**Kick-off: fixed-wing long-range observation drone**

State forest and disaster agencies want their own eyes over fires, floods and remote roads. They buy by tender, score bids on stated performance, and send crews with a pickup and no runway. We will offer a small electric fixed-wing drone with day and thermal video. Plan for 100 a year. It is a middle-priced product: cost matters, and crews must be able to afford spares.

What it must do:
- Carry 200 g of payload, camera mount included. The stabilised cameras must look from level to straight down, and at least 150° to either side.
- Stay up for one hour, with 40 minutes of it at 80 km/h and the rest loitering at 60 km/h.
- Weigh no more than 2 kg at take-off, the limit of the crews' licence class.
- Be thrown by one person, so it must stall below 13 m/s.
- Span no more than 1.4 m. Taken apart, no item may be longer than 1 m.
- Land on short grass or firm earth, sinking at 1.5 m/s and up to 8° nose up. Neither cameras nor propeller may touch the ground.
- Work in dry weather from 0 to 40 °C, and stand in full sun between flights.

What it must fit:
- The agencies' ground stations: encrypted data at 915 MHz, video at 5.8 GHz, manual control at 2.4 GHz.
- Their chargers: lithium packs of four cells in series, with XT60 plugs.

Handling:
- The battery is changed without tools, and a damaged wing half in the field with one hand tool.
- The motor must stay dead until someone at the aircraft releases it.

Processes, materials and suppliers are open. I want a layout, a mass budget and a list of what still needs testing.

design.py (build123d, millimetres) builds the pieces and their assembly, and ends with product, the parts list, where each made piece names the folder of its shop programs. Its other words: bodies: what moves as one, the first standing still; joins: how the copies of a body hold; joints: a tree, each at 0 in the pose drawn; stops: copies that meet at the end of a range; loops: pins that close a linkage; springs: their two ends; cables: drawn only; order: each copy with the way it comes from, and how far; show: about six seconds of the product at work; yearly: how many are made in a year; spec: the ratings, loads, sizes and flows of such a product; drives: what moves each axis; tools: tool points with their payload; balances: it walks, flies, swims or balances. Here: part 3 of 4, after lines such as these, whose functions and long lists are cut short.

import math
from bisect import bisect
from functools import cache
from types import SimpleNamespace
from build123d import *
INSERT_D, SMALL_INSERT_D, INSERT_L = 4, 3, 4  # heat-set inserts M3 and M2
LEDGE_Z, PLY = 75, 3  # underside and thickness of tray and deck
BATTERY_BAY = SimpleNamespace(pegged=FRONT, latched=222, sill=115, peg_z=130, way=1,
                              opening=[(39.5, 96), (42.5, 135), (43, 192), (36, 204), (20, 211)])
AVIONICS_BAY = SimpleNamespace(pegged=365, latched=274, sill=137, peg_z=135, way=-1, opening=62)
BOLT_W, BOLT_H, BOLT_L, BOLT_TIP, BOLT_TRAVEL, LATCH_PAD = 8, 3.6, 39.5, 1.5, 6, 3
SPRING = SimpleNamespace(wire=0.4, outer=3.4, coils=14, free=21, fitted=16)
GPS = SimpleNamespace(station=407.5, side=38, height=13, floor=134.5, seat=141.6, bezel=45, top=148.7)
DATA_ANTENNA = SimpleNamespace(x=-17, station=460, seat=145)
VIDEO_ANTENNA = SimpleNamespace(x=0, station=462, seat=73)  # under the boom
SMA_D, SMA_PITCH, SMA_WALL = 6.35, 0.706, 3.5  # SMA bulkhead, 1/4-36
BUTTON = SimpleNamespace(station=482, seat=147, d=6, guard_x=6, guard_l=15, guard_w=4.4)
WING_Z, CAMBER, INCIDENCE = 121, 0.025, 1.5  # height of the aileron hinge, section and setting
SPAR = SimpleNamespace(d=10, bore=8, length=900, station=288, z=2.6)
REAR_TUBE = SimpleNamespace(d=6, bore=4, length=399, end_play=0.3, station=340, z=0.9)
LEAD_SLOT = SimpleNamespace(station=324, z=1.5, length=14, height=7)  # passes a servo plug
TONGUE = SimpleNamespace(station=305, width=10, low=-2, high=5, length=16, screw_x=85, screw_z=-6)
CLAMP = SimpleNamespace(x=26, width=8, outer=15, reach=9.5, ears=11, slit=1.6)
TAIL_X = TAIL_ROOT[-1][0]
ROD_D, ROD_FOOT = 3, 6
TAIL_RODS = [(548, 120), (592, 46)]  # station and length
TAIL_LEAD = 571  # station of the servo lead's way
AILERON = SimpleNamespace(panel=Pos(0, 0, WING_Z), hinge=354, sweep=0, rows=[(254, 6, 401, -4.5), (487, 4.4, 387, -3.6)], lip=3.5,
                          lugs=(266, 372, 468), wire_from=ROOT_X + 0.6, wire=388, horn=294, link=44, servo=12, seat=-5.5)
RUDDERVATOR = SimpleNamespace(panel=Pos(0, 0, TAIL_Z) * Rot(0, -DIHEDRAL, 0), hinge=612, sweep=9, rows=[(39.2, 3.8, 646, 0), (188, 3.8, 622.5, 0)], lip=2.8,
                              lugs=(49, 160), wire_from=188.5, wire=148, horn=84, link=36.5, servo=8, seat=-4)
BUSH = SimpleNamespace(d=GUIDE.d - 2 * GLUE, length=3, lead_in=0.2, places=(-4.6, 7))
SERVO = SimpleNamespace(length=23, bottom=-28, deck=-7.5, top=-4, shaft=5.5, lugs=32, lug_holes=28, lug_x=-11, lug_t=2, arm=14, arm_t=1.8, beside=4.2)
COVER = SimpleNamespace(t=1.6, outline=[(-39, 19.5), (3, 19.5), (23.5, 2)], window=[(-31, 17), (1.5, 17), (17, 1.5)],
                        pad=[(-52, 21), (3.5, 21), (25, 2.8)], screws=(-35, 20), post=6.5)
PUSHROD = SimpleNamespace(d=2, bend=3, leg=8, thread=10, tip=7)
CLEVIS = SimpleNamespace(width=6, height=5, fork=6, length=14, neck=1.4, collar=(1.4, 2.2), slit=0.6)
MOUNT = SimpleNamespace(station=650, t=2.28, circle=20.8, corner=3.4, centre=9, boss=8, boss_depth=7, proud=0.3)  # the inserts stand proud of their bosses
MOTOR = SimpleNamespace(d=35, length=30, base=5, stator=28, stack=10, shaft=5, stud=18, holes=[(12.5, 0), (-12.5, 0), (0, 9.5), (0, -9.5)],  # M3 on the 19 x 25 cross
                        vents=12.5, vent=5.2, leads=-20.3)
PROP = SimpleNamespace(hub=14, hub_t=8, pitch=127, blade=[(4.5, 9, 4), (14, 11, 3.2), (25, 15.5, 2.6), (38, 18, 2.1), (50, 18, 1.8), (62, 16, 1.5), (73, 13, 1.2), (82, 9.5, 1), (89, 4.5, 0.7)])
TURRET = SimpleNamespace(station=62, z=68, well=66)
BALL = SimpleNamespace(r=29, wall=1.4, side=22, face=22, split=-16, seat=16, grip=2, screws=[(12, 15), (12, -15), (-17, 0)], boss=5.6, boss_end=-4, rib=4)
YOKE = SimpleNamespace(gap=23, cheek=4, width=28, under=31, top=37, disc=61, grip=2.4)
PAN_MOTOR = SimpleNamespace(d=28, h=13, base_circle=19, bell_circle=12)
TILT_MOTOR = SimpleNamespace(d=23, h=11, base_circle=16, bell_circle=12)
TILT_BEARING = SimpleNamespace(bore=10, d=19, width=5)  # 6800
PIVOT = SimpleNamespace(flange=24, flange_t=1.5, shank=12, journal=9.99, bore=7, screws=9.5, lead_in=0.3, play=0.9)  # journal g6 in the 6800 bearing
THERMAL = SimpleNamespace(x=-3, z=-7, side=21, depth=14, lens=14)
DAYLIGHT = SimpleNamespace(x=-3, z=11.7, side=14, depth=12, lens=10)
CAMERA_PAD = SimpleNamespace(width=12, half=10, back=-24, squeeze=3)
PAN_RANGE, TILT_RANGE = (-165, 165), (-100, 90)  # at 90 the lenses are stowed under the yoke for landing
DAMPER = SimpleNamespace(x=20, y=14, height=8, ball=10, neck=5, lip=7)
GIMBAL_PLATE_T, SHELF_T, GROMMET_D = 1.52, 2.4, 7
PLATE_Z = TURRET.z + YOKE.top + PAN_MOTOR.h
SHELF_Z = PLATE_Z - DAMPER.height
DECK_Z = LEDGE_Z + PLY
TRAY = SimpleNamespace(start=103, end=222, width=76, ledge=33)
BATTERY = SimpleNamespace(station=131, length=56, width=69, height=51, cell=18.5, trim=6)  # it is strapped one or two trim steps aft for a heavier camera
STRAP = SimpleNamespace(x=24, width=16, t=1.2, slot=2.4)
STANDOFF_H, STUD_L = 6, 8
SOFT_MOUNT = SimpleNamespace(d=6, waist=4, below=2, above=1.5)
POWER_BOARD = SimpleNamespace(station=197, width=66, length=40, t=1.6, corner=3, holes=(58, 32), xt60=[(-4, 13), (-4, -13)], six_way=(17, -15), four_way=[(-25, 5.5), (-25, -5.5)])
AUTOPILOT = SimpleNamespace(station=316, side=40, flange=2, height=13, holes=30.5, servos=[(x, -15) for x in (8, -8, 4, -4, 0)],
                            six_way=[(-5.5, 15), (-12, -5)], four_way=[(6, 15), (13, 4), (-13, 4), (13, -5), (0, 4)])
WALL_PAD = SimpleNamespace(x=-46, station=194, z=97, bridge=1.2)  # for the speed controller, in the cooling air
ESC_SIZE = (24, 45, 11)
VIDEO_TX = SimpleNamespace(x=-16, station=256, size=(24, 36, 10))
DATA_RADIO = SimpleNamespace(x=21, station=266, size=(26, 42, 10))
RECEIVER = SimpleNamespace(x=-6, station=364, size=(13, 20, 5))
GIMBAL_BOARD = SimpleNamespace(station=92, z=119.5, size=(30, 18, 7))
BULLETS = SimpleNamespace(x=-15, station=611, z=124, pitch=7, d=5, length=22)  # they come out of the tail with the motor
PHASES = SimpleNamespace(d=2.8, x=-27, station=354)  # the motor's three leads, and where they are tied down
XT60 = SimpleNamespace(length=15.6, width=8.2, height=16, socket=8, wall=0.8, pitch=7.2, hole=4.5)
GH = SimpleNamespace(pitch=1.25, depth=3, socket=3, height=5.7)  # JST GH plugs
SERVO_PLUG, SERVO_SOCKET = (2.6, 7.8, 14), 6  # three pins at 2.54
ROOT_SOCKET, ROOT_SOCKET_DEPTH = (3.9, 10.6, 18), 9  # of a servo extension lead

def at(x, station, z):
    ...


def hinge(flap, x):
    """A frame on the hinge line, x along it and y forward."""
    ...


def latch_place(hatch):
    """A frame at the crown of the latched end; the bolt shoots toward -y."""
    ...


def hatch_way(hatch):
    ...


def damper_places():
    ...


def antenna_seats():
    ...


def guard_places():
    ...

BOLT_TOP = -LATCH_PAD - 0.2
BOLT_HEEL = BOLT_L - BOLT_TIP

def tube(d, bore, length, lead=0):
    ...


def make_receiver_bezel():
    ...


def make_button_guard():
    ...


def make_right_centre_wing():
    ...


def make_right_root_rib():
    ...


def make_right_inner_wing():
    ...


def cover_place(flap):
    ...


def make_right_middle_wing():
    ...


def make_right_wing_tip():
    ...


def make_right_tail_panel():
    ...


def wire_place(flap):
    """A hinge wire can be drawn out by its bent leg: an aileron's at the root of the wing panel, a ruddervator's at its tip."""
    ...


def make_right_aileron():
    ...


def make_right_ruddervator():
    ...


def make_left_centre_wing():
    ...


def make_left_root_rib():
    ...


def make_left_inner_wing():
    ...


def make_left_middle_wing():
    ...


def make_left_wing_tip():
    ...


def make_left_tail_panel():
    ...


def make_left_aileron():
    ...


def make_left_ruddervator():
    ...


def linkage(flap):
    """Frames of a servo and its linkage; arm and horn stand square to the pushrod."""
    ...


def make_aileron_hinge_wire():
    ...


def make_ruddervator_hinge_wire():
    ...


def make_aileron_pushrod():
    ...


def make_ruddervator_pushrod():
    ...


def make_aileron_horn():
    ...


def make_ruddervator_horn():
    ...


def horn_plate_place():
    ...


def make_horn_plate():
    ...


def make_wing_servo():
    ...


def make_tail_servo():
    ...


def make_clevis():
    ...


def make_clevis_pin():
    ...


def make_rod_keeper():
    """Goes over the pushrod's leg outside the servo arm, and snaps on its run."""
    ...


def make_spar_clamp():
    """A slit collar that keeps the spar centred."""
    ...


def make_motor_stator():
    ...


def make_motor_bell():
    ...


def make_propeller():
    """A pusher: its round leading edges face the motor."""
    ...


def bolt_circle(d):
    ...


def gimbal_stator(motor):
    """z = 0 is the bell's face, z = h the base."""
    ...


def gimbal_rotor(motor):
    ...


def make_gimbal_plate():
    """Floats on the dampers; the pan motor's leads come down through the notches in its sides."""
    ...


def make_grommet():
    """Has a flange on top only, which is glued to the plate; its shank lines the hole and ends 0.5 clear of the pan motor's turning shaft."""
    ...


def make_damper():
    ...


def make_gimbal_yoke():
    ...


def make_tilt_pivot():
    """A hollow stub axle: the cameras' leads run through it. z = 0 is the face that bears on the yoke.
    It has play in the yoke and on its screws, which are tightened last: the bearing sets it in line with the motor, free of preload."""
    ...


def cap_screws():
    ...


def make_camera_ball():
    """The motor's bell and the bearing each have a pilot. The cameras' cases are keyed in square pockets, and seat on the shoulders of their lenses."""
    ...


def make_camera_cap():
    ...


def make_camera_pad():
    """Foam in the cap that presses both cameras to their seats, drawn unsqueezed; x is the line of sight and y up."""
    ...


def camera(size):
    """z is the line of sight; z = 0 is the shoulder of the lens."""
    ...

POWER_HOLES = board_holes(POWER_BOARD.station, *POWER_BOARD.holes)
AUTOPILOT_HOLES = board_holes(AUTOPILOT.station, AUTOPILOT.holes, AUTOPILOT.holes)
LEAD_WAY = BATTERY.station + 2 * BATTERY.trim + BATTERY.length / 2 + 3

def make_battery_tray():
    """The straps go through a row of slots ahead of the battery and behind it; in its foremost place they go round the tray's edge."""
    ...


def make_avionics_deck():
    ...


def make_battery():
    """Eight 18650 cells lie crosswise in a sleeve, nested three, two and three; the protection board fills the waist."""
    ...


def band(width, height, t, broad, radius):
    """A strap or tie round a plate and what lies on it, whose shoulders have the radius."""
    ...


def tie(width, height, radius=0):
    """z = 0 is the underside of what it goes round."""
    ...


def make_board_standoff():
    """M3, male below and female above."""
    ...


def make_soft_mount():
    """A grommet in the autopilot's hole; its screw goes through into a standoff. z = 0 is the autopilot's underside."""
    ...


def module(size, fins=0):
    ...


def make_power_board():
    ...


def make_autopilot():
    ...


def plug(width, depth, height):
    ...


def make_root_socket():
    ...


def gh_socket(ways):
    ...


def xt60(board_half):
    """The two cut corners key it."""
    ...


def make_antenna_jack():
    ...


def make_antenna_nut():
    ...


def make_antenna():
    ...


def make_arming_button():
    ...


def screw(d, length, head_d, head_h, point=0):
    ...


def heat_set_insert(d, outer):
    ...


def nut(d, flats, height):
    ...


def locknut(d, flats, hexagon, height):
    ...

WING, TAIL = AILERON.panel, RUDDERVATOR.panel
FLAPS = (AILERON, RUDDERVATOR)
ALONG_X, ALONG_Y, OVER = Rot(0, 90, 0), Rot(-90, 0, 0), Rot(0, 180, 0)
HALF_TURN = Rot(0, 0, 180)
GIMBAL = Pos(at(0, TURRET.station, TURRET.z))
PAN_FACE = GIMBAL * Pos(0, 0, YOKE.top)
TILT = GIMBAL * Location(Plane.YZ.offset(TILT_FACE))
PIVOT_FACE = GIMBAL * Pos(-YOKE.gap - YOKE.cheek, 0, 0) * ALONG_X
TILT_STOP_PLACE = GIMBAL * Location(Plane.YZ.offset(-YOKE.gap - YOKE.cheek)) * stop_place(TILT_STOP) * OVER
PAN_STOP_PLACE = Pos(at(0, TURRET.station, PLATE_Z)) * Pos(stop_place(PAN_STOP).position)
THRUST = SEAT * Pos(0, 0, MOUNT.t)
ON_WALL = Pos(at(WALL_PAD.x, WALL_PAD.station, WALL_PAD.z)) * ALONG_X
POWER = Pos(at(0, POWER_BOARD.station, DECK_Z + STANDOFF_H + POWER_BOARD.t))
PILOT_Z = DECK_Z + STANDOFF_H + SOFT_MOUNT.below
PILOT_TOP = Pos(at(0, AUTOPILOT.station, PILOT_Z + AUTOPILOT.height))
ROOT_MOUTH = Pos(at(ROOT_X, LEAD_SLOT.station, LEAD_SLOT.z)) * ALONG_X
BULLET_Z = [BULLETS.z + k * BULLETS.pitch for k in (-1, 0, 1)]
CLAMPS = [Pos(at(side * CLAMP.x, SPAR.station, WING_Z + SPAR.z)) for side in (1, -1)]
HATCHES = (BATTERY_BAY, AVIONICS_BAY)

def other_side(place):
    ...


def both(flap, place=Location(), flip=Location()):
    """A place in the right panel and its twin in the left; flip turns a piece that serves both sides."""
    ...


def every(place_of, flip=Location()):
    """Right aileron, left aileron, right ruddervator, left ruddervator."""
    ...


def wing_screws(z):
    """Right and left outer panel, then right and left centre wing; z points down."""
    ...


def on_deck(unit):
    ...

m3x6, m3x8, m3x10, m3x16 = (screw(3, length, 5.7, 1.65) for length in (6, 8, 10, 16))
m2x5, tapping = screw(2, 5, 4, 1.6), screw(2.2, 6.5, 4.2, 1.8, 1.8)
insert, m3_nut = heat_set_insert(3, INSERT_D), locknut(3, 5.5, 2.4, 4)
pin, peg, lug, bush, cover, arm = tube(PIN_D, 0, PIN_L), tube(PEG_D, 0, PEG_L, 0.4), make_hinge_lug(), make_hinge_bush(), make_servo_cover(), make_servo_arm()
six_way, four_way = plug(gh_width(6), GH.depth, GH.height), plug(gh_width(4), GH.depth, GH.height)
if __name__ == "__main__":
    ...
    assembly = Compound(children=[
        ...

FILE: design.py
        WING * make_right_centre_wing(),  # Right centre wing-1
        WING * make_left_centre_wing(),  # Left centre wing-1
        WING * make_right_root_rib(),  # Right root rib-1
        WING * make_left_root_rib(),  # Left root rib-1
        WING * make_right_inner_wing(),  # Right inner wing-1
        WING * make_left_inner_wing(),  # Left inner wing-1
        WING * make_right_middle_wing(),  # Right middle wing-1
        WING * make_left_middle_wing(),  # Left middle wing-1
        WING * make_right_wing_tip(),  # Right wing tip-1
        WING * make_left_wing_tip(),  # Left wing tip-1
        WING * make_right_aileron(),  # Right aileron-1
        WING * make_left_aileron(),  # Left aileron-1
        WING * Pos(at(-SPAR.length / 2, SPAR.station, SPAR.z)) * ALONG_X * tube(SPAR.d, SPAR.bore, SPAR.length, 0.4),  # Main spar-1
        WING * Pos(at(-REAR_TUBE.length / 2, REAR_TUBE.station, REAR_TUBE.z)) * ALONG_X * tube(REAR_TUBE.d, REAR_TUBE.bore, REAR_TUBE.length, 0.4),  # Rear tube-1
        *[place * make_spar_clamp() for place in CLAMPS],  # Spar clamp
        *[place * Pos(0, -CLAMP.reach, CLAMP.ears / 2) * m3x16 for place in CLAMPS],  # Clamp screw
        *[place * Pos(0, -CLAMP.reach, -CLAMP.ears / 2) * OVER * Rot(0, 0, 30) * m3_nut for place in CLAMPS],  # Clamp nut
        *[place * m3x8 for place in wing_screws(TONGUE.screw_z)],  # Wing screw, nylon patch
        TAIL * make_right_tail_panel(),  # Right tail panel-1
        other_side(TAIL) * make_left_tail_panel(),  # Left tail panel-1
        TAIL * make_right_ruddervator(),  # Right ruddervator-1
        other_side(TAIL) * make_left_ruddervator(),  # Left ruddervator-1
        *[place * tube(ROD_D, 0, TAIL_RODS[0][1], 0.3) for place in both(RUDDERVATOR, Pos(at(ROD_FOOT, TAIL_RODS[0][0], 0)) * ALONG_X)],  # Front tail rod
        *[place * tube(ROD_D, 0, TAIL_RODS[1][1], 0.3) for place in both(RUDDERVATOR, Pos(at(ROD_FOOT, TAIL_RODS[1][0], 0)) * ALONG_X)],  # Rear tail rod
        *[both(flap, hinge(flap, x))[side] * lug for flap in FLAPS for side in (0, 1) for x in flap.lugs],  # Hinge lug
        *[both(flap, hinge(flap, x) * Pos(along, 0, 0) * ALONG_X)[side] * bush for flap in FLAPS for side in (0, 1) for x in flap.lugs for along in BUSH.places],  # Hinge bush
        *[place * make_aileron_hinge_wire() for place in both(AILERON, wire_place(AILERON), OVER)],  # Aileron hinge wire
        *[place * make_ruddervator_hinge_wire() for place in both(RUDDERVATOR, wire_place(RUDDERVATOR), OVER)],  # Ruddervator hinge wire
        *[place * make_aileron_horn() for place in both(AILERON, hinge(AILERON, AILERON.horn))],  # Aileron horn
        *[place * make_horn_plate() for place in both(AILERON, horn_plate_place())],  # Horn plate
        *[place * make_ruddervator_horn() for place in both(RUDDERVATOR, hinge(RUDDERVATOR, RUDDERVATOR.horn))],  # Ruddervator horn
        *[place * make_wing_servo() for place in both(AILERON, linkage(AILERON).servo, OVER)],  # Wing servo
        *[place * arm for place in both(AILERON, linkage(AILERON).arm, HALF_TURN)],  # Wing servo arm
        *[place * make_tail_servo() for place in both(RUDDERVATOR, linkage(RUDDERVATOR).servo, OVER)],  # Tail servo
        *[place * arm for place in both(RUDDERVATOR, linkage(RUDDERVATOR).arm, HALF_TURN)],  # Tail servo arm
        *[place * cover for place in every(cover_place, HALF_TURN)],  # Servo cover
        *[place * Pos(x, 0, -COVER.t) * OVER * tapping for place in every(cover_place, HALF_TURN) for x in COVER.screws],  # Cover screw
        *[place * make_aileron_pushrod() for place in both(AILERON, linkage(AILERON).clevis, OVER)],  # Aileron pushrod
        *[place * make_ruddervator_pushrod() for place in both(RUDDERVATOR, linkage(RUDDERVATOR).clevis, OVER)],  # Ruddervator pushrod
        *[place * make_clevis() for place in every(lambda flap: linkage(flap).clevis, OVER)],  # Clevis
        *[place * nut(PUSHROD.d, 4, 1.6) for place in every(lambda flap: linkage(flap).clevis * Pos(0, CLEVIS.length, 0) * ALONG_Y)],  # Jam nut
        *[place * make_clevis_pin() for place in every(lambda flap: linkage(flap).clevis, OVER)],  # Clevis pin
        *[place * make_rod_keeper() for place in every(lambda flap: linkage(flap).elbow, OVER)],  # Rod keeper
        THRUST * make_motor_stator(),  # Motor stator-1
        THRUST * make_motor_bell(),  # Motor bell-1
        *[THRUST * Pos(x, y, -MOUNT.t) * OVER * m3x6 for x, y in MOTOR.holes],  # Motor screw, nylon patch
        THRUST * Pos(0, 0, MOTOR.length) * make_propeller(),  # Propeller-1
        THRUST * Pos(0, 0, MOTOR.length + PROP.hub_t) * tube(10, 5.3, 1),  # Propeller washer-1
        THRUST * Pos(0, 0, MOTOR.length + PROP.hub_t + 1) * locknut(5, 8, 4.7, 6.2),  # Propeller nut-1
        *[Pos(at(x, TURRET.station - y, SHELF_Z)) * make_damper() for x, y in damper_places()],  # Damper
        Pos(at(0, TURRET.station, PLATE_Z)) * make_gimbal_plate(),  # Gimbal plate-1
        Pos(at(0, TURRET.station, PLATE_Z)) * make_grommet(),  # Grommet-1
        PAN_FACE * gimbal_stator(PAN_MOTOR),  # Pan motor stator-1
        PAN_FACE * gimbal_rotor(PAN_MOTOR),  # Pan motor rotor-1
        GIMBAL * make_gimbal_yoke(),  # Gimbal yoke-1
        TILT * gimbal_stator(TILT_MOTOR),  # Tilt motor stator-1
        TILT * gimbal_rotor(TILT_MOTOR),  # Tilt motor rotor-1
        *[PAN_FACE * place * Pos(0, 0, PAN_MOTOR.h + GIMBAL_PLATE_T) * m2x5 for place in bolt_circle(PAN_MOTOR.base_circle)],  # Gimbal screw, nylon patch
        *[PAN_FACE * place * Pos(0, 0, -YOKE.grip) * OVER * m2x5 for place in bolt_circle(PAN_MOTOR.bell_circle)],  # Gimbal screw, nylon patch
        *[TILT * place * Pos(0, 0, TILT_MOTOR.h + YOKE.grip) * m2x5 for place in bolt_circle(TILT_MOTOR.base_circle)],  # Gimbal screw, nylon patch
        *[TILT * place * Pos(0, 0, -YOKE.grip) * OVER * m2x5 for place in bolt_circle(TILT_MOTOR.bell_circle)],  # Gimbal screw, nylon patch
        *[PIVOT_FACE * Pos(0, side * PIVOT.screws, -PIVOT.flange_t) * OVER * m2x5 for side in (1, -1)],  # Gimbal screw, nylon patch
        *[place * heat_set_insert(2, SMALL_INSERT_D) for place in [PIVOT_FACE * Pos(0, side * PIVOT.screws, 0) * OVER for side in (1, -1)] + [TILT_STOP_PLACE]],  # Pivot insert
        TILT_STOP_PLACE * screw(2, 8, 4, 1.6),  # Tilt stop screw, nylon patch-1
        PAN_STOP_PLACE * Pos(0, 0, GIMBAL_PLATE_T) * screw(2, 16, 4, 1.6),  # Pan stop screw, nylon patch-1
        PAN_STOP_PLACE * OVER * nut(2, 4, 1.6),  # Pan stop nut-1
        PIVOT_FACE * make_tilt_pivot(),  # Tilt pivot-1
        GIMBAL * Pos(-BALL.side, 0, 0) * ALONG_X * tube(12.9, TILT_BEARING.bore, TILT_BEARING.width),  # Tilt bearing inner ring-1
        GIMBAL * Pos(-BALL.side, 0, 0) * ALONG_X * tube(TILT_BEARING.d, 13.4, TILT_BEARING.width),  # Tilt bearing outer ring-1
        GIMBAL * make_camera_ball(),  # Camera ball-1
        GIMBAL * make_camera_cap(),  # Camera cap-1
        *[GIMBAL * place * tapping for place in cap_screws()],  # Cap screw
        GIMBAL * Pos(THERMAL.x, BALL.seat, THERMAL.z) * ALONG_Y * camera(THERMAL),  # Thermal camera-1
        GIMBAL * Pos(DAYLIGHT.x, BALL.seat, DAYLIGHT.z) * ALONG_Y * camera(DAYLIGHT),  # Daylight camera-1
        GIMBAL * Location(Plane.YZ.offset(THERMAL.x - CAMERA_PAD.width / 2)) * make_camera_pad(),  # Camera pad-1
        Pos(0, 0, LEDGE_Z) * make_battery_tray(),  # Battery tray-1
        Pos(0, 0, LEDGE_Z) * make_avionics_deck(),  # Avionics deck-1
        Pos(at(0, BATTERY.station, DECK_Z + BATTERY.height / 2)) * make_battery(),  # Battery-1
        *[Pos(at(side * STRAP.x, BATTERY.station, LEDGE_Z + (PLY + BATTERY.height) / 2)) * Rot(0, 0, 90) * band(BATTERY.length, PLY + BATTERY.height, STRAP.t, STRAP.width, BATTERY.cell / 2) for side in (1, -1)],  # Battery strap
        POWER * Pos(0, 0, -POWER_BOARD.t) * make_power_board(),  # Power board-1
        Pos(at(0, AUTOPILOT.station, PILOT_Z)) * make_autopilot(),  # Autopilot-1
        *[Pos(x, y, DECK_Z) * make_board_standoff() for x, y in POWER_HOLES + AUTOPILOT_HOLES],  # Board standoff
        *[Pos(x, y, PILOT_Z) * make_soft_mount() for x, y in AUTOPILOT_HOLES],  # Soft mount

        *[Pos(x, y, POWER.position.Z) * m3x6 for x, y in POWER_HOLES],  # Board screw, nylon patch
        *[Pos(x, y, PILOT_Z + AUTOPILOT.flange + SOFT_MOUNT.above) * m3x10 for x, y in AUTOPILOT_HOLES],  # Autopilot screw, nylon patch
        *[Pos(x, y, LEDGE_Z) * OVER * Rot(0, 0, 30) * m3_nut for x, y in POWER_HOLES + AUTOPILOT_HOLES],  # Board nut
        *[POWER * Pos(x, y) * xt60(True) for x, y in POWER_BOARD.xt60],  # Power socket
        *[POWER * Pos(x, y, XT60.height) * xt60(False) for x, y in POWER_BOARD.xt60],  # Power plug
        POWER * Pos(*POWER_BOARD.six_way) * gh_socket(6),  # Six-way socket-1
        *[POWER * Pos(x, y) * gh_socket(4) for x, y in POWER_BOARD.four_way],  # Four-way socket
        *[place * six_way for place in [POWER * Pos(*POWER_BOARD.six_way, 1)] + [PILOT_TOP * Pos(x, y, -GH.socket) for x, y in AUTOPILOT.six_way]],  # Six-way plug
        *[place * four_way for place in [POWER * Pos(x, y, 1) for x, y in POWER_BOARD.four_way] + [PILOT_TOP * Pos(x, y, -GH.socket) for x, y in AUTOPILOT.four_way]],  # Four-way plug
        *[PILOT_TOP * Pos(x, y, -SERVO_SOCKET) * plug(*SERVO_PLUG) for x, y in AUTOPILOT.servos],  # Servo plug
        *[place * plug(*SERVO_PLUG) for place in both(AILERON, ROOT_MOUTH * Pos(0, 0, -ROOT_SOCKET_DEPTH))],  # Servo plug
        *[place * make_root_socket() for place in both(AILERON, ROOT_MOUTH)],  # Root socket
        ON_WALL * module(ESC_SIZE, 6),  # Speed controller-1
        ON_WALL * Pos(0, 0, -WALL_PAD.bridge) * tie(ESC_SIZE[0], WALL_PAD.bridge + ESC_SIZE[2]),  # Controller tie-1
        *[Pos(at(BULLETS.x, BULLETS.station + BULLETS.length / 2, z)) * ALONG_Y * tube(BULLETS.d, 0, BULLETS.length, 0.6) for z in BULLET_Z],  # Motor connector
        on_deck(PHASES) * Pos(0, 0, -PLY) * tie(3 * PHASES.d, PLY + PHASES.d, PHASES.d / 2),  # Cable tie-1
        on_deck(DATA_RADIO) * module(DATA_RADIO.size),  # Data radio-1
        on_deck(RECEIVER) * module(RECEIVER.size),  # Control receiver-1
        on_deck(VIDEO_TX) * module(VIDEO_TX.size, 6),  # Video transmitter-1
        on_deck(VIDEO_TX) * Pos(0, 0, -PLY) * tie(VIDEO_TX.size[0], PLY + VIDEO_TX.size[2]),  # Transmitter tie-1
        Pos(at(0, GIMBAL_BOARD.station, GIMBAL_BOARD.z)) * ALONG_Y * module(GIMBAL_BOARD.size),  # Gimbal controller-1
        Pos(at(0, GPS.station, GPS.floor)) * module((GPS.side, GPS.side, GPS.height)),  # Satellite receiver-1
        Pos(at(0, GPS.station, GPS.seat)) * make_receiver_bezel(),  # Receiver bezel-1
        *[seat * make_antenna_jack() for seat in antenna_seats()],  # Antenna jack
        *[seat * make_antenna_nut() for seat in antenna_seats()],  # Antenna nut
        antenna_seats()[0] * Pos(0, 0, 2) * make_antenna(),  # Data antenna-1
        antenna_seats()[1] * Pos(0, 0, 2) * make_antenna(),  # Video antenna-1
        Pos(at(0, BUTTON.station, BUTTON.seat)) * make_arming_button(),  # Arming button-1
        *[place * make_button_guard() for place in guard_places()],  # Button guard
    ])


# ================================================================ product
def made(material, finish, *names):
    return {name: {"folder": name.lower().replace(" ", "_"), "material": material, "finish": finish} for name in names}


def handed(*names):
    return [f"{side} {name}" for name in names for side in ("Right", "Left")]


def bought(name, finish, material, grams, threads=()):
    return {"bought": name, "finish": finish, "material": material, "grams": grams, **({"threads": list(threads)} if threads else {})}


def thread(male, d, pitch, a, b):
    return {"male": male, "d": d, "pitch": pitch, "from": list(a), "to": list(b)}


def tapped_circle(d, z0, z1):
    return [thread(False, 2, 0.4, (place.position.X, place.position.Y, z0), (place.position.X, place.position.Y, z1)) for place in bolt_circle(d)]


def copies(name, *numbers):
    return [f"{name}-{k}" for k in numbers]


def locked(name, *numbers):
    return copies(f"{name}, nylon patch", *numbers)


def axis_of(place, local=(1, 0, 0)):
    return list((place * Pos(local)).position - place.position)


def put(names, way, travel=60, **more):
    return {"put": [names] if isinstance(names, str) else names, "from": list(way), "travel": travel, **more}


def singly(names, way, travel=60):
    return [put(name, way, travel) for name in names]


def group(name, first, *steps):
    return {"group": name, "steps": [{"put": [first] if isinstance(first, str) else first}, *steps]}


def joined(how, a, b):
    """Joins between two lists of copies, in pairs; a single name stands for all."""
    count = len(b) if isinstance(a, str) else len(a)
    return [[p, q, how] for p, q in zip(*([x] * count if isinstance(x, str) else x for x in (a, b)))]


AIRFRAME, BLACK, WHITE, SILVER = "#2a2c35 plastic", "black plastic", "white plastic", "#c9ccd0 plastic"
MOTOR_NAME = "brushless outrunner motor 2810, 1100 rpm/V, 14.8 V 340 W, two ball bearings, sensorless"
PAN_NAME = "brushless gimbal motor 2205, 12 V, 0.04 N m, hollow shaft, ball bearings, magnetic encoder"
TILT_NAME = "brushless gimbal motor 1804, 12 V, 0.025 N m, hollow shaft, ball bearings, magnetic encoder"
WING_SERVO = "micro servo 12 mm, 5 V, 0.25 N m, 120 deg of travel, metal gears, potentiometer"
TAIL_SERVO = "micro servo 8 mm, 5 V, 0.16 N m, 120 deg of travel, metal gears, potentiometer"
CLEVIS_NAME = "nylon clevis M2 with its snap-in steel pin"
PIECES = {
    **made("ASA", AIRFRAME, "Centre shell", "Front shell", "Rear shell", "Tail cone", "Nose cone", "Nose frame", "Ventral fin", "Battery hatch", "Avionics hatch",
              *handed("centre wing", "inner wing", "middle wing", "wing tip", "aileron", "ruddervator", "root rib"), "Servo cover"),
    **made("ASA", "#121317 plastic", *handed("tail panel"), "Gimbal yoke", "Camera ball", "Camera cap"),
    **made("PETG", AIRFRAME, "Belly skid", "Tail skid", "Latch housing", "Spar clamp", "Hinge lug", "Ruddervator horn"),
    **made("PETG", WHITE, "Aileron horn", "Horn plate", "Latch bolt", "Button guard"),
    **made("PETG", "#a4a6ac plastic", "Receiver bezel"),
    **made("plywood", "beech", "Battery tray", "Avionics deck"),
    **made("aluminium 6061-T6", "aluminium", "Tilt pivot", "Motor mount", "Gimbal plate"),
    **made("brass C360", "brass", "Hinge bush"),
    **made("foam", "#1c1d22 plastic", "Skid pad", "Tail pad", "Camera pad"),
    **made("stainless steel 304", "stainless steel", "Aileron hinge wire", "Ruddervator hinge wire", "Latch spring"),
    **{name: {**piece, "threads": [thread(True, PUSHROD.d, 0.4, (0, PUSHROD.tip, 0), (0, PUSHROD.tip + PUSHROD.thread, 0))]}
       for name, piece in made("stainless steel 304", "stainless steel", "Aileron pushrod", "Ruddervator pushrod").items()},
    **made("FR4", "green plastic", "Power board"),
    "Main spar": bought("carbon tube 10 x 8 x 900", BLACK, "carbon fibre", 39),
    "Rear tube": bought("carbon tube 6 x 4 x 399", BLACK, "carbon fibre", 10),
    "Front tail rod": bought("carbon rod 3 x 120", BLACK, "carbon fibre", 1.3),
    "Rear tail rod": bought("carbon rod 3 x 46", BLACK, "carbon fibre", 0.5),
    "Front fin rod": bought("carbon rod 3 x 46", BLACK, "carbon fibre", 0.5),
    "Rear fin rod": bought("carbon rod 3 x 80", BLACK, "carbon fibre", 0.9),
    "Hatch peg": bought("carbon rod 3 x 14", BLACK, "carbon fibre", 0.15),
    "Alignment pin": bought("ASA filament 1.75 x 8", BLACK, "ASA", 0.02),
    "Insert": {"bought": "INSERT M3x4"},
    "Pivot insert": {"bought": "INSERT M2x4"},
    # machine screws come with a dry locking patch, since liquid thread lock cracks ASA and PETG
    **{f"{name}, nylon patch": {"bought": "ISO7380 M3x8", "finish": "blackened steel"} for name in ("Nose screw", "Wing screw")},
    **{f"{name}, nylon patch": {"bought": "ISO7380 M3x6"} for name in ("Mount screw", "Motor screw", "Board screw")},
    "Autopilot screw, nylon patch": {"bought": "ISO7380 M3x10"},
    "Pan stop screw, nylon patch": {"bought": "ISO7045 M2x16"},
    "Tilt stop screw, nylon patch": {"bought": "ISO7045 M2x8"},
    "Gimbal screw, nylon patch": {"bought": "ISO7045 M2x5"},
    "Clamp screw": {"bought": "ISO7380 M3x16"},
    **{name: {"bought": "ISO10511 M3"} for name in ("Clamp nut", "Board nut")},
    **{name: {"bought": "TAPPING 2.2x6.5", "finish": "blackened steel"} for name in ("Cover screw", "Cap screw")},
    **{name: {"bought": "ISO4032 M2"} for name in ("Jam nut", "Pan stop nut")},
    "Propeller washer": {"bought": "ISO7089 M5"},
    "Propeller nut": {"bought": "ISO7040 M5"},
    "Tilt bearing inner ring": {"bought": "BEARING 6800"},
    "Tilt bearing outer ring": {"bought": "BEARING 6800"},
    "Wing servo": bought(WING_SERVO, "#1d3f9c plastic", "ABS", 11),
    "Wing servo arm": bought(WING_SERVO, BLACK, "PA6", 1.5),
    "Tail servo": bought(TAIL_SERVO, "#1d3f9c plastic", "ABS", 7),
    "Tail servo arm": bought(TAIL_SERVO, BLACK, "PA6", 1.5),
    "Clevis pin": bought(CLEVIS_NAME, "stainless steel", "stainless steel", 0.15),
    "Clevis": bought(CLEVIS_NAME, BLACK, "PA6", 0.3, [thread(False, PUSHROD.d, 0.4, (0, CLEVIS.length, 0), (0, CLEVIS.fork, 0))]),
    "Rod keeper": bought("snap-on pushrod keeper 2 mm", BLACK, "PA6", 0.15),
    "Motor stator": bought(MOTOR_NAME, "copper", "aluminium", 43, [thread(False, 3, 0.5, (x, y, 0), (x, y, MOTOR.base)) for x, y in MOTOR.holes]),
    "Motor bell": bought(MOTOR_NAME, "aluminium", "aluminium", 33, [thread(True, MOTOR.shaft, 0.8, (0, 0, MOTOR.length + MOTOR.stud), (0, 0, MOTOR.length + 6))]),
    "Propeller": bought("pusher propeller 7 x 5 inch, two blades", BLACK, "PA6-GF30", 8),
    "Pan motor stator": bought(PAN_NAME, "dark grey paint", "aluminium", 15, tapped_circle(PAN_MOTOR.base_circle, PAN_MOTOR.h, PAN_MOTOR.h - 3.6)),
    "Pan motor rotor": bought(PAN_NAME, "black paint", "aluminium", 12, tapped_circle(PAN_MOTOR.bell_circle, 0, 3.1)),
    "Tilt motor stator": bought(TILT_NAME, "dark grey paint", "aluminium", 9, tapped_circle(TILT_MOTOR.base_circle, TILT_MOTOR.h, TILT_MOTOR.h - 3.6)),
    "Tilt motor rotor": bought(TILT_NAME, "black paint", "aluminium", 7, tapped_circle(TILT_MOTOR.bell_circle, 0, 3.1)),
    "Damper": bought("gimbal damper ball 10 mm", "#3a6fd0 plastic", "silicone", 0.6),
    "Grommet": bought("nylon top-hat grommet for a 7 mm hole, bore 5, flange 10, shank 1.5 long", BLACK, "PA6", 0.1),
    "Thermal camera": bought("thermal camera core 640 x 512, 9 mm lens, 5 V 1 W", "dark grey paint", "aluminium", 20),
    "Daylight camera": bought("daylight camera 1080p, 14 mm case, with inertial sensor, 5 V 1 W", "black paint", "aluminium", 6),
    # cells of 4 Ah and 12 A; full throttle and the electronics together take 20 A from a full pack
    "Battery": bought("lithium-ion battery 4S2P 18650, 14.4 V 8 Ah 115 Wh, 24 A lasting, 30 A for 10 s, with protection and thermistor", "#2456b0 plastic", "PVC", 400),
    "Battery strap": bought("hook-and-loop strap 16 x 250", BLACK, "fabric", 3),
    **{name: bought("releasable cable tie 3.6 x 150", WHITE, "PA6", 0.4) for name in ("Cable tie", "Controller tie", "Transmitter tie")},
    "Autopilot": bought("autopilot with gyroscopes, accelerometers and barometer, 30.5 mm holes, 5 V 2 W", "dark grey plastic", "ABS", 20),
    "Board standoff": bought("hexagon standoff M3 x 6, male and female", "aluminium", "aluminium", 0.5,
                             [thread(True, 3, 0.5, (0, 0, 0), (0, 0, -STUD_L)), thread(False, 3, 0.5, (0, 0, STANDOFF_H), (0, 0, STANDOFF_H - 5))]),
    "Soft mount": bought("silicone damping grommet M3 for a 4 mm hole", "#c0281e plastic", "silicone", 0.1),
    "Power socket": bought("XT60 connector, board half, 60 A", "yellow plastic", "PA6", 3.5),
    "Power plug": bought("XT60 connector, cable half, 60 A", "yellow plastic", "PA6", 3.5),
    "Six-way socket": bought("JST GH socket BM06B", WHITE, "PA6", 0.2),
    "Four-way socket": bought("JST GH socket BM04B", WHITE, "PA6", 0.15),
    "Six-way plug": bought("JST GH plug, 6 ways", WHITE, "PA6", 0.15),
    "Four-way plug": bought("JST GH plug, 4 ways", WHITE, "PA6", 0.1),
    "Servo plug": bought("servo plug, 3 ways", BLACK, "PA6", 0.4),
    "Root socket": bought("servo extension socket, 3 ways", BLACK, "PA6", 0.6),
    "Motor connector": bought("bullet connector 3.5 mm, plug and socket in their sleeve, 40 A", BLACK, "brass", 1.6),
    "Speed controller": bought("brushless speed controller 40 A 16.8 V, with 5 V 5 A servo supply", "#c0281e plastic", "aluminium", 34),
    "Data radio": bought("encrypted data radio 915 MHz, 5 V 2 W", "dark grey plastic", "ABS", 15),
    "Control receiver": bought("control receiver 2.4 GHz with chip antenna, 5 V 0.3 W", "green plastic", "FR4", 2),
    "Video transmitter": bought("video transmitter 5.8 GHz, 14.4 V 5 W, 1 W in pit mode, finned", "aluminium", "aluminium", 18),
    "Gimbal controller": bought("two-axis gimbal controller with video switch, 14.4 V 4 W, with 5 V 1 A camera supply", "green plastic", "FR4", 7),
    "Satellite receiver": bought("satellite receiver with compass and patch antenna, 5 V 0.3 W", "#55555c plastic", "ABS", 20),
    "Antenna jack": bought("SMA bulkhead jack", "brass", "brass", 2.5, [thread(True, SMA_D, SMA_PITCH, (0, 0, 11 - SMA_WALL), (0, 0, -SMA_WALL))]),
    "Antenna nut": bought("SMA nut 1/4-36", "chrome", "brass", 0.4, [thread(False, SMA_D, SMA_PITCH, (0, 0, 0), (0, 0, 2))]),
    "Data antenna": bought("stub antenna 915 MHz, SMA", SILVER, "TPU", 3.5, [thread(False, SMA_D, SMA_PITCH, (0, 0, 0), (0, 0, 5.5))]),
    "Video antenna": bought("stub antenna 5.8 GHz, SMA", BLACK, "TPU", 3.5, [thread(False, SMA_D, SMA_PITCH, (0, 0, 0), (0, 0, 5.5))]),
    "Arming button": bought("arming and stop push button with lamp, 6 mm, 5 V", BLACK, "PA6", 1.5),
}

FORE, AFT, ABOVE, BELOW, RIGHT, LEFT = (0, 1, 0), (0, -1, 0), (0, 0, 1), (0, 0, -1), (1, 0, 0), (-1, 0, 0)
SERVO_RANGE, FLAP_RANGE = 32, 21
bodies, joints, loops, drives, joins, order = {"frame": []}, [], [], [], [], []

# four control surfaces: servo arm, pushrod and surface close a four-bar loop
for k, (flap, side) in enumerate((flap, side) for flap in FLAPS for side in (0, 1)):
    wing, hand, n = flap is AILERON, ("Right", "Left")[side], side + 1
    kind, link = "Aileron" if wing else "Ruddervator", linkage(flap)
    name, surface = f"{hand} {kind}".lower(), f"{hand} {kind.lower()}-1"
    fixed, servo = f"{hand} middle wing-1" if wing else f"{hand} tail panel-1", "Wing servo" if wing else "Tail servo"
    numbers = ((1, 2, 3), (4, 5, 6), (7, 8), (9, 10))[k]
    lugs, inner_bushes, outer_bushes = copies("Hinge lug", *numbers), *(copies("Hinge bush", *(2 * j - less for j in numbers)) for less in (1, 0))
    blade, wire, pushrod_copy = (f"{kind} {piece}-{n}" for piece in ("horn", "hinge wire", "pushrod"))
    cover_copy, clevis, jam_nut, clevis_pin, rod_keeper = (f"{piece}-{k + 1}" for piece in ("Servo cover", "Clevis", "Jam nut", "Clevis pin", "Rod keeper"))
    line, shaft, elbow, eye = (both(flap, place)[side] for place in (hinge(flap, flap.horn), link.servo, link.elbow, link.clevis))
    along, outboard, inboard = axis_of(line), axis_of(line, (1 - 2 * side, 0, 0)), axis_of(line, (2 * side - 1, 0, 0))
    behind, over, under = (axis_of(line, way) for way in (AFT, ABOVE, BELOW))
    carried = [blade, *inner_bushes, *outer_bushes, f"Horn plate-{n}" if wing else wire]  # a drop of glue on its leg keeps a ruddervator's wire; the centre wing shuts an aileron's in
    bodies |= {name: [surface, *carried], f"{name} arm": [f"{servo} arm-{n}"], f"{name} rod": [pushrod_copy, clevis, jam_nut, clevis_pin, rod_keeper]}
    joints += [{"name": f"{name} servo", "type": "hinge", "on": "frame", "moves": f"{name} arm", "at": list(shaft.position), "axis": along, "range": [-SERVO_RANGE, SERVO_RANGE]},
               {"name": f"{name} rod", "type": "hinge", "on": f"{name} arm", "moves": f"{name} rod", "at": list(elbow.position), "axis": along},
               {"name": name, "type": "hinge", "on": "frame", "moves": name, "at": list(line.position), "axis": along, "range": [-FLAP_RANGE, FLAP_RANGE]}]
    loops.append({"between": [f"{name} rod", name], "at": list(eye.position), "axis": along})
    drives.append({"joint": f"{name} servo", "by": [f"{servo}-{n}", f"{servo} arm-{n}"], "rated": 0.12 if wing else 0.08, "peak": 0.25 if wing else 0.16, "speed": 430 if wing else 500})
    joins += joined("glue", lugs, fixed) + joined("glue", carried, surface)
    joins += [[f"{servo}-{n}", cover_copy, "glue"], [clevis_pin, clevis, "snap"], [rod_keeper, pushrod_copy, "snap"]]
    bushing = [{"put": bushes, "path": [list(Vector(way) * (BUSH.length + 0.5)), list(Vector(behind) * -20)]} for bushes, way in ((inner_bushes, outboard), (outer_bushes, inboard))]
    steps = [put(lugs, behind), group(f"{name} surface", surface, *bushing, put(blade, under), *[put(f"Horn plate-{n}", over)] * wing), put(f"@{name} surface", behind, 80),
             put(wire, inboard if wing else outboard, flap.wire + 10),
             group(f"{name} drive", cover_copy, put([f"{servo}-{n}", f"{servo} arm-{n}"], over)), put(f"@{name} drive", under), put(copies("Cover screw", 2 * k + 1, 2 * k + 2), under),
             group(f"{name} link", pushrod_copy, *singly([jam_nut, clevis], axis_of(eye, AFT))),
             {"put": [f"@{name} link"], "turn": {"at": list(elbow.position), "axis": along, "angle": 40}, "path": [list(Vector(inboard) * 12), list(Vector(under) * 40)]},
             put(clevis_pin, inboard, 20), put(rod_keeper, outboard, 20)]
    if wing:
        pins = [copies("Alignment pin", 9 + 6 * side + 2 * j, 10 + 6 * side + 2 * j) for j in (0, 1, 2)]
        inner, tip, root = (f"{hand} {piece}-1" for piece in ("inner wing", "wing tip", "root rib"))
        # the segments are glued up first, on a waxed length of the spar's tube
        steps[:0] = [put(pins[0], inboard), put(inner, inboard), put(pins[1], outboard), put(tip, outboard), put(pins[2], inboard),
                     group(f"{name} rib", root, put(f"Insert-{9 + side}", BELOW)), put(f"@{name} rib", inboard)]
        joins += joined("glue", pins[0] + pins[1] + [inner, tip], fixed) + joined("glue", pins[2] + [root], inner) + [[f"Insert-{9 + side}", root, "press"]]  # knurled and melted in
    else:
        joins += joined("glue", [f"Front tail rod-{n}", f"Rear tail rod-{n}"], fixed) + joined("glue", [f"Front tail rod-{n}", f"Rear tail rod-{n}", fixed], "Tail cone-1")
    order.append(group(f"{hand.lower()} {'wing' if wing else 'tail'}", fixed, *steps))

# two hatches, each with two pegs and a sprung bolt
stops, springs = [], []
for n, (hatch, lid) in enumerate(zip(HATCHES, ("Battery hatch-1", "Avionics hatch-1")), 1):
    door, name, place = lid[:-2].lower(), lid.replace("hatch-1", "latch").lower(), latch_place(hatch)
    fittings = [f"Latch housing-{n}", *copies("Hatch peg", 2 * n - 1, 2 * n)]
    bodies |= {door: [lid, *fittings, f"Latch spring-{n}"], name: [f"Latch bolt-{n}"]}
    # the shot bolt holds a hatch; a hand draws the bolt back and holds it there to take the hatch off or put it on
    joints += [{"name": door, "type": "slide", "on": "frame", "moves": door, "at": list(place.position), "axis": list(hatch_way(hatch)), "range": [0, 110], "comes_out": True, "holds_by": "hand", "after": {name: BOLT_TRAVEL}},
               {"name": name, "type": "slide", "on": door, "moves": name, "at": list(place.position), "axis": axis_of(place, FORE), "range": [0, BOLT_TRAVEL]}]
    stops += [{"joint": door, "at": 0, "between": [lid, ("Front shell-1", "Centre shell-1")[n - 1]]}, *({"joint": name, "at": end, "between": [f"Latch bolt-{n}", lid]} for end in (0, BOLT_TRAVEL))]
    ends = [list((place * Pos(0, BOLT_HEEL + y, BOLT_TOP - BOLT_H / 2)).position) for y in (SPRING.fitted, 0)]
    springs.append({"copy": f"Latch spring-{n}", "from": [door, ends[0]], "to": [name, ends[1]]})
    joins += joined("glue", fittings, lid)
    order.append(group(door, lid, put(f"Latch bolt-{n}", BELOW), put(f"Latch spring-{n}", BELOW), put(f"Latch housing-{n}", BELOW), put(fittings[1:], -hatch_way(hatch))))

SHAFT = axis_of(THRUST, ABOVE)
bodies |= {
    "propeller": ["Motor bell-1", "Propeller-1", "Propeller washer-1", "Propeller nut-1"],
    "yoke": ["Pan motor rotor-1", "Gimbal yoke-1", "Tilt motor stator-1", "Tilt pivot-1", "Tilt bearing inner ring-1", *copies("Pivot insert", 1, 2, 3), *locked("Gimbal screw", *range(5, 13), 17, 18), *locked("Tilt stop screw", 1)],
    "camera": ["Tilt motor rotor-1", "Camera ball-1", "Camera cap-1", "Tilt bearing outer ring-1", "Thermal camera-1", "Daylight camera-1", "Camera pad-1", *copies("Cap screw", 1, 2, 3), *locked("Gimbal screw", *range(13, 17))],
}
joints += [
    {"name": "propeller", "type": "hinge", "on": "frame", "moves": "propeller", "at": list((THRUST * Pos(0, 0, MOTOR.length)).position), "axis": SHAFT},
    {"name": "gimbal pan", "type": "hinge", "on": "frame", "moves": "yoke", "at": list(PAN_FACE.position), "axis": ABOVE, "range": list(PAN_RANGE)},
    {"name": "gimbal tilt", "type": "hinge", "on": "yoke", "moves": "camera", "at": list(GIMBAL.position), "axis": RIGHT, "range": list(TILT_RANGE)},
]
stops += [{"joint": "gimbal pan", "at": end, "between": ["Gimbal yoke-1", *locked("Pan stop screw", 1)]} for end in PAN_RANGE]
stops += [{"joint": "gimbal tilt", "at": end, "between": ["Camera ball-1", *locked("Tilt stop screw", 1)]} for end in TILT_RANGE]
drives += [
    {"joint": "propeller", "by": ["Motor stator-1", "Motor bell-1"], "rated": 0.2, "peak": 0.25, "speed": 14600 * 6},  # 8.7 mN m an ampere; the propeller asks 0.15 N m at most
    {"joint": "gimbal pan", "by": ["Pan motor stator-1", "Pan motor rotor-1"], "rated": 0.025, "peak": 0.04, "speed": 120},
    {"joint": "gimbal tilt", "by": ["Tilt motor stator-1", "Tilt motor rotor-1"], "rated": 0.02, "peak": 0.025, "speed": 120},
]
SHELLS = ["Nose frame-1", "Front shell-1", "Centre shell-1", "Rear shell-1", "Tail cone-1"]
FIN_RODS = ["Front fin rod-1", "Rear fin rod-1"]
PILOT_PLUGS = [*copies("Six-way plug", 2, 3), *copies("Four-way plug", 3, 4, 5, 6, 7), *copies("Servo plug", 1, 2, 3, 4, 5)]
SOCKETS = [*copies("Power socket", 1, 2), "Six-way socket-1", *copies("Four-way socket", 1, 2)]
BOARD_PLUGS = [*copies("Power plug", 1, 2), "Six-way plug-1", *copies("Four-way plug", 1, 2)]
joins += [
    # each alignment pin is glued into both its pieces
    *joined("glue", SHELLS[:-1], SHELLS[1:]), *joined("glue", copies("Alignment pin", *range(1, 9)), [name for name in SHELLS[1:] for _ in (1, 2)]),
    ["Avionics deck-1", "Centre shell-1", "glue"],
    *joined("glue", FIN_RODS + ["Ventral fin-1"], "Tail cone-1"), *joined("glue", FIN_RODS, "Ventral fin-1"),
    *joined("glue", copies("Skid pad", 1, 2), "Belly skid-1"), [*copies("Skid pad", 1, 2), "glue"], ["Tail pad-1", "Tail skid-1", "glue"],
    ["Battery tray-1", "Front shell-1", "glue"], *joined("glue", ["Arming button-1", *copies("Button guard", 1, 2)], "Rear shell-1"),
    *joined("glue", copies("Root socket", 1, 2), ["Right centre wing-1", "Left centre wing-1"]),
    ["Tilt bearing outer ring-1", "Camera ball-1", "glue"], ["Camera pad-1", "Camera cap-1", "glue"],
    # the inserts are knurled and melted in
    *joined("press", copies("Insert", 1, 2, 3, 4), "Nose frame-1"), *joined("press", copies("Insert", 5, 6, 7, 8), "Tail cone-1"), *joined("press", copies("Insert", 11, 12), "Centre shell-1"), *joined("press", copies("Pivot insert", 1, 2, 3), "Gimbal yoke-1"),
    # these sit on double-sided tape, and peel off to be changed
    *joined("glue", ["Satellite receiver-1", "Receiver bezel-1"], "Centre shell-1"), *joined("glue", ["Data radio-1", "Control receiver-1"], "Avionics deck-1"),
    *(join for pad in copies("Skid pad", 1, 2) for join in joined("glue", pad, SHELLS[1:3])), ["Tail pad-1", "Ventral fin-1", "glue"], ["Gimbal controller-1", "Nose frame-1", "glue"],
    *joined("clamp", copies("Spar clamp", 1, 2), "Main spar-1"),
    *joined("snap", copies("Damper", 1, 2, 3, 4), "Nose frame-1"), *joined("snap", copies("Damper", 1, 2, 3, 4), "Gimbal plate-1"), ["Grommet-1", "Gimbal plate-1", "glue"],
    *joined("snap", copies("Soft mount", 1, 2, 3, 4), "Autopilot-1"),
    # the straps stay threaded through the tray, and close by hook and loop
    *joined("tie", copies("Battery strap", 1, 2), "Battery-1"), *joined("tie", copies("Battery strap", 1, 2), "Battery tray-1"),
    *joined("tie", "Controller tie-1", ["Speed controller-1", "Front shell-1"]), *joined("tie", "Transmitter tie-1", ["Video transmitter-1", "Avionics deck-1"]), ["Cable tie-1", "Avionics deck-1", "tie"],
    *joined("solder", SOCKETS, "Power board-1"),
    # plugs hold by their sprung contacts, the JST GH ones by a latch too, and are pulled by hand
    *joined("press", BOARD_PLUGS, SOCKETS), *joined("press", PILOT_PLUGS, "Autopilot-1"), *joined("press", copies("Servo plug", 6, 7), copies("Root socket", 1, 2)),
]
order += [
    group("tray", "Battery tray-1", put(copies("Board standoff", 1, 2, 3, 4), ABOVE), put(copies("Board nut", 1, 2, 3, 4), BELOW)),
    group("power board", "Power board-1", put(SOCKETS, ABOVE)),
    group("autopilot", "Autopilot-1", put(copies("Soft mount", 1, 2, 3, 4), BELOW)),
    group("deck", "Avionics deck-1", put(copies("Board standoff", 5, 6, 7, 8), ABOVE), put(copies("Board nut", 5, 6, 7, 8), BELOW), put("@autopilot", ABOVE), put(locked("Autopilot screw", 1, 2, 3, 4), ABOVE),
          put(["Data radio-1", "Control receiver-1", "Video transmitter-1"], ABOVE), {"put": ["Cable tie-1", "Transmitter tie-1"], "in_place": "tied"}, put(PILOT_PLUGS, ABOVE)),
    group("front", "Front shell-1", put("@tray", AFT, 140), put(copies("Alignment pin", 1, 2), FORE),
          {"put": ["Speed controller-1"], "path": [[7, 0, 0], [0, 35, 0], [0, 0, 60]]}, {"put": ["Controller tie-1"], "in_place": "tied"},
          {"put": ["@power board"], "path": [[0, 0, 4], [0, 20, 0], [0, 0, 60]]}, put(locked("Board screw", 1, 2, 3, 4), ABOVE), {"put": BOARD_PLUGS[1:], "path": [[0, 0, 10], [0, 14, 0], [0, 0, 60]]}),
    group("rear", "Rear shell-1", {"put": ["Antenna jack-1"], "path": [[0, 0, -25], [0, 60, 0]]}, {"put": ["Antenna jack-2"], "path": [[0, 0, 20], [0, 60, 0]]},
          put("Antenna nut-1", ABOVE), put("Antenna nut-2", BELOW), put("Data antenna-1", ABOVE), put("Video antenna-1", BELOW),
          put("Arming button-1", ABOVE), put(copies("Button guard", 1, 2), ABOVE), put(copies("Alignment pin", 7, 8), AFT)),
    group("tail cone", "Tail cone-1", put(copies("Insert", 5, 6, 7, 8), SHAFT)),
    group("motor", "Motor mount-1", put(["Motor stator-1", "Motor bell-1"], SHAFT), put(locked("Motor screw", 1, 2, 3, 4), axis_of(THRUST, BELOW))),
    group("skid", "Belly skid-1", *singly(copies("Skid pad", 1, 2), ABOVE)),
    group("tail skid", "Tail skid-1", put("Tail pad-1", ABOVE)),
    group("cap", "Camera cap-1", put("Camera pad-1", FORE)),
    group("camera", "Camera ball-1", put(["Tilt motor stator-1", "Tilt motor rotor-1"], RIGHT), put(locked("Gimbal screw", 13, 14, 15, 16), LEFT),
          put(["Tilt bearing inner ring-1", "Tilt bearing outer ring-1"], LEFT), put(["Thermal camera-1", "Daylight camera-1"], AFT), put("@cap", AFT), put(copies("Cap screw", 1, 2, 3), AFT)),
    group("pan drive", "Gimbal plate-1", put("Grommet-1", ABOVE), put(locked("Pan stop screw", 1), ABOVE), put("Pan stop nut-1", BELOW),
          put(["Pan motor stator-1", "Pan motor rotor-1"], BELOW), put(locked("Gimbal screw", 1, 2, 3, 4), ABOVE)),
    group("yoke", "Gimbal yoke-1", put(copies("Pivot insert", 1, 2, 3), LEFT)),
    group("gimbal", "Nose frame-1", put(copies("Insert", 1, 2), RIGHT), put(copies("Insert", 3, 4), LEFT), put(copies("Damper", 1, 2, 3, 4), ABOVE), put("@pan drive", ABOVE),
          put("@yoke", BELOW, 80), put(locked("Gimbal screw", 5, 6, 7, 8), BELOW, 80), put("@camera", BELOW, 80), put(locked("Gimbal screw", 9, 10, 11, 12), RIGHT),
          put("Tilt pivot-1", LEFT), put(locked("Gimbal screw", 17, 18) + locked("Tilt stop screw", 1), LEFT), put("Gimbal controller-1", ABOVE)),
    *[group(f"clamp {n}", f"Spar clamp-{n}", put(f"Clamp nut-{n}", BELOW), put(f"Clamp screw-{n}", ABOVE)) for n in (1, 2)],
    {"put": ["Centre shell-1"]}, put(copies("Insert", 11, 12), BELOW), put("@deck", FORE, 180), put(copies("Alignment pin", 3, 4), FORE), put("@front", FORE), put(copies("Alignment pin", 5, 6), AFT), put("@rear", AFT), put("@tail cone", AFT),
    put("@skid", BELOW), put(FIN_RODS, BELOW, 100), put("Ventral fin-1", BELOW, 100), put("@tail skid", BELOW), put("Satellite receiver-1", ABOVE), put("Receiver bezel-1", ABOVE),
    *[step for n, place, hand in ((1, TAIL, "right"), (2, other_side(TAIL), "left")) for way in [axis_of(place, (3 - 2 * n, 0, 0))]
      for step in (put([f"Front tail rod-{n}", f"Rear tail rod-{n}"], way, 130), put(f"@{hand} tail", way, 130))],
    {"put": copies("Motor connector", 1, 2, 3), "path": [[-BULLETS.x, 0, 6], [0, -80, 0]]}, put("@motor", SHAFT), put(locked("Mount screw", 1, 2, 3, 4), SHAFT),
    put("@gimbal", FORE), put("Nose cone-1", FORE, 110), put(locked("Nose screw", 1, 2), RIGHT), put(locked("Nose screw", 3, 4), LEFT),
    *[{"put": [f"@clamp {n}"], "path": [[side * 6, 0, 0], [0, -14, 4], [0, 0, 50]]} for n, side in ((1, -1), (2, 1))],
    # both tubes go in first: they set the centre wings in line and at their incidence, and a screw from below holds each to the pod's tongue
    put(["Main spar-1", "Rear tube-1"], RIGHT, 650), put("Right centre wing-1", RIGHT, 430), put("Left centre wing-1", LEFT, 430), put(locked("Wing screw", 3, 4), BELOW),
    *[put(name, way) for n, way in ((1, RIGHT), (2, LEFT)) for name in (f"Root socket-{n}", f"Servo plug-{5 + n}")],
    put("@right wing", RIGHT, 380), put("@left wing", LEFT, 380), put(locked("Wing screw", 1, 2), BELOW),
    *singly(["Propeller-1", "Propeller washer-1", "Propeller nut-1"], SHAFT),
    put("Battery-1", ABOVE, 90), {"put": copies("Battery strap", 1, 2), "in_place": "threaded"}, put("Power plug-1", ABOVE),
    *[put(f"@{name} hatch", hatch_way(hatch), 70, aside={f"Latch bolt-{n}": [0, hatch.way * BOLT_TRAVEL, 0]}) for n, name, hatch in ((1, "battery", BATTERY_BAY), (2, "avionics", AVIONICS_BAY))],
]


def cable(d, finish, *corners):
    """A cable along straight runs, (x, station, z) or (x, station, z, body), with bends of over three diameters."""
    points = [(corner[3] if len(corner) > 3 else "frame", at(*corner[:3])) for corner in corners]
    ways = [(b[1] - a[1]).normalized() for a, b in zip(points, points[1:])]
    through = [[points[0][0], list(points[0][1]), list(ways[0])]]
    for (body, p), into, out in zip(points[1:], ways, ways[1:]):
        lead = 3.3 * d * math.tan(math.radians(into.get_angle(out)) / 2)
        through += [[body, list(p - into * lead), list(into)], [body, list(p + out * lead), list(out)]] if lead > 0.3 else [[body, list(p), list(out)]]
    return {"d": d, "finish": finish, "through": through + [[points[-1][0], list(points[-1][1]), list(ways[-1])]]}


def spot(place, x=0, y=0, z=0):
    p = (place * Pos(x, y, z)).position
    return p.X, -p.Y, p.Z


def rising(place, xy, top, z):
    """A lead that leaves a plug upward and turns at height z."""
    x, station, start = spot(place, *xy, top)
    return [(x, station, start), (x, station, z)]


def end_of(unit, way, x=0):
    """The middle of the front (-1) or rear (1) face of a module on the deck."""
    return unit.x + x, unit.station + way * unit.size[1] / 2, DECK_Z + unit.size[2] / 2


def to_gimbal(x):
    """From under the tray up behind the bulkhead, and through its window to the gimbal controller."""
    return [(x, TRAY.start - 2.3, UNDER), (x, TRAY.start - 2.3, GIMBAL_BOARD.z), (x, GIMBAL_BOARD.station, GIMBAL_BOARD.z)]


def servo_lead(flap, side):
    return spot(both(flap, linkage(flap).servo * Pos(SERVO.bottom, 2.5, 0))[side])


RED, DARK, BLUE, LOOM, SERVO_WIRE = "#c0281e rubber", "black rubber", "#2456b0 rubber", "#8a8d92 rubber", "#d9761c rubber"
GH_TOP, XT60_TOP = GH.height + 1, XT60.height + XT60.socket
PILOT_GH_PINS, SERVO_PINS = -GH.socket - 1, -SERVO_SOCKET - 1  # the feet of the autopilot's pins
UNDER, LEAD_Z = LEDGE_Z - 4, WING_Z + LEAD_SLOT.z
(power_in, gps_in), (radio_in, gimbal_in, receiver_in, button_in, video_in) = AUTOPILOT.six_way, AUTOPILOT.four_way
esc_x, esc_rear, controller_front = WALL_PAD.x + ESC_SIZE[2] / 2, WALL_PAD.station + ESC_SIZE[1] / 2, GIMBAL_BOARD.station - GIMBAL_BOARD.size[2]
controller_middle, pan_side = GIMBAL_BOARD.station - GIMBAL_BOARD.size[2] / 2, DAMPER.x + 4
pan_top, yoke_run, yoke_side = PLATE_Z + 6, TURRET.z + YOKE.under + 1.5, YOKE.gap + YOKE.cheek + 2.6

# Rails
#   14.4 V, 20 A at full throttle: battery, XT60, shunt on the power board, XT60, speed controller (14 AWG); three phases through bullet connectors to the motor (16 AWG)
#   14.4 V, 1.5 A, fused on the power board: gimbal controller (pan and tilt motors) and video transmitter
#   5 V, 1 A, from the gimbal controller: both cameras and the gimbal motors' encoders
#   5 V, 2 A, converter on the power board: autopilot, and from its sockets the satellite receiver, data radio, control receiver and arming button
#   5 V, 5 A, from the speed controller: the autopilot's servo header and the four servos (26 AWG), each with its own potentiometer; the ailerons' plug in at the wing roots
# The motor is sensorless and braked by its controller. The arming button cuts the autopilot's outputs to motor and servos; the battery plug isolates all.
# The autopilot holds the video transmitter in pit mode until it is armed, since no air passes on the ground.
# Once armed, it keeps the motor stopped until it has sensed the throw and the propeller is past the hand.
cables = []
for pole, colour in ((1, RED), (-1, DARK)):
    (x, battery_y), (_, esc_y) = POWER_BOARD.xt60
    x += pole * XT60.pitch / 2
    drop = (esc_x + 3, WALL_PAD.station - 12 - 3 * pole)
    cables += [cable(3.2, colour, *rising(POWER, (x, battery_y), XT60_TOP, 133), (x, BATTERY.station + 15, 133), (x, BATTERY.station - 5, DECK_Z + BATTERY.height - 1)),
               cable(3.2, colour, *rising(POWER, (x, esc_y), XT60_TOP, 124), (*drop, 124), (*drop, WALL_PAD.z + ESC_SIZE[0] / 2))]
for k, (bullet_z, colour) in enumerate(zip(BULLET_Z, (RED, DARK, BLUE)), -1):
    z, tied, step = WALL_PAD.z - 3 + k * 4, (PHASES.x + k * PHASES.d, DECK_Z + PHASES.d / 2), k * PHASES.d
    slack = [(x, station, height + step) for x, station, height in ((28, 402, 91), (-26, 422, 99), (18, 448, 115), (BULLETS.x, 500, 115))]  # 80 of slack lets the motor and its connectors out of the tail
    cables += [cable(PHASES.d, colour, (esc_x, esc_rear, z), (esc_x + 2, 280, z), (tied[0], PHASES.station - 14, tied[1]), (tied[0], PHASES.station + 16, tied[1]), *slack,
                     (BULLETS.x, 570, bullet_z), (BULLETS.x, BULLETS.station - BULLETS.length / 2, bullet_z)),
               cable(PHASES.d, colour, (BULLETS.x, BULLETS.station + BULLETS.length / 2, bullet_z), (BULLETS.x, BULLETS.station + 15, bullet_z), spot(THRUST, MOTOR.leads, step, -11), spot(THRUST, MOTOR.leads, step, 1))]
for side, out in enumerate((1, -1)):
    aileron, ruddervator = servo_lead(AILERON, side), servo_lead(RUDDERVATOR, side)
    socket_end, plug_end = (spot(both(AILERON, ROOT_MOUTH)[side], z=z) for z in (-ROOT_SOCKET[2], SERVO_PLUG[2] - ROOT_SOCKET_DEPTH))
    slack = [(out * x, station, LEAD_Z) for x, station in ((112, LEAD_SLOT.station), (136, 300), (162, 331), (188, 300))]  # to plug in before the panel is home
    root = [spot(both(RUDDERVATOR)[side], out * x, -TAIL_LEAD) for x in (7, TAIL_X + 3)]
    cables += [cable(1.8, SERVO_WIRE, *rising(PILOT_TOP, AUTOPILOT.servos[side], SERVO_PINS, 114), (out * 30, LEAD_SLOT.station, LEAD_Z), socket_end),
               cable(1.8, SERVO_WIRE, plug_end, *slack, (out * 216, *aileron[1:]), aileron),
               cable(1.8, SERVO_WIRE, *rising(PILOT_TOP, AUTOPILOT.servos[2 + side], SERVO_PINS, 114), (out * 8, 400, 114), (out * 6, 500, 119), (out * 6, 556, 121), *root, ruddervator)]

cables += [
    cable(1.8, SERVO_WIRE, *rising(PILOT_TOP, AUTOPILOT.servos[4], SERVO_PINS, 115), (-12, 280, 115), (esc_x, 232, 106), (esc_x, esc_rear, 106)),  # throttle and servo supply
    cable(2, LOOM, *rising(POWER, POWER_BOARD.six_way, GH_TOP, 109), *rising(PILOT_TOP, power_in, PILOT_GH_PINS, 109)[::-1]),
    cable(2, LOOM, *rising(PILOT_TOP, gps_in, PILOT_GH_PINS, 109), (-14, 370, 109), (0, GPS.station, 117), (0, GPS.station, GPS.floor)),
    cable(1.6, LOOM, *rising(PILOT_TOP, radio_in, PILOT_GH_PINS, 108), (DATA_RADIO.x, 280, 108), (DATA_RADIO.x, 280, DECK_Z + DATA_RADIO.size[2])),
    cable(1.6, LOOM, *rising(PILOT_TOP, receiver_in, PILOT_GH_PINS, 108), (-19, 324, 108), (-17, 344, 105), (RECEIVER.x, 344, DECK_Z + 2.5), end_of(RECEIVER, -1)),
    cable(1.6, LOOM, *rising(PILOT_TOP, button_in, PILOT_GH_PINS, 109), (16, 400, 111), (0, BUTTON.station, 128), (0, BUTTON.station, BUTTON.seat - 9)),
    cable(1.6, LOOM, *rising(PILOT_TOP, gimbal_in, PILOT_GH_PINS, 108), (27, 312, 108), (27, 312, 59), (0, 210, 59), (0, 170, UNDER), *to_gimbal(0)),
    cable(1.6, LOOM, *rising(PILOT_TOP, video_in, PILOT_GH_PINS, 107), (-8, 286, 107), (-8, 286, DECK_Z + 5), end_of(VIDEO_TX, 1, 8)),
    cable(1.6, RED, *rising(POWER, POWER_BOARD.four_way[0], GH_TOP, 99), (-20, LEAD_WAY, 99), (-4, LEAD_WAY, 99), (-4, LEAD_WAY, UNDER), *to_gimbal(-4)),
    cable(1.6, RED, *rising(POWER, POWER_BOARD.four_way[1], GH_TOP, 99), (VIDEO_TX.x - 6, 226, 99), (VIDEO_TX.x - 6, 226, DECK_Z + 5), end_of(VIDEO_TX, -1, -6)),
    cable(1.2, DARK, end_of(VIDEO_TX, -1, 6), (VIDEO_TX.x + 6, 225, DECK_Z + 5), (VIDEO_TX.x + 6, 225, UNDER - 3), (4, 170, UNDER), *to_gimbal(4)),  # video
    cable(1.8, DARK, end_of(VIDEO_TX, 1, -7), (VIDEO_TX.x - 7, 340, 89), (-14, 440, 92), (0, VIDEO_ANTENNA.station, 92), spot(antenna_seats()[1], z=-SMA_WALL - 7)),
    cable(1.8, DARK, end_of(DATA_RADIO, 1, 10), (34, 375, DECK_Z + 5), (DATA_ANTENNA.x, DATA_ANTENNA.station, 123), spot(antenna_seats()[0], z=-SMA_WALL - 7)),
]
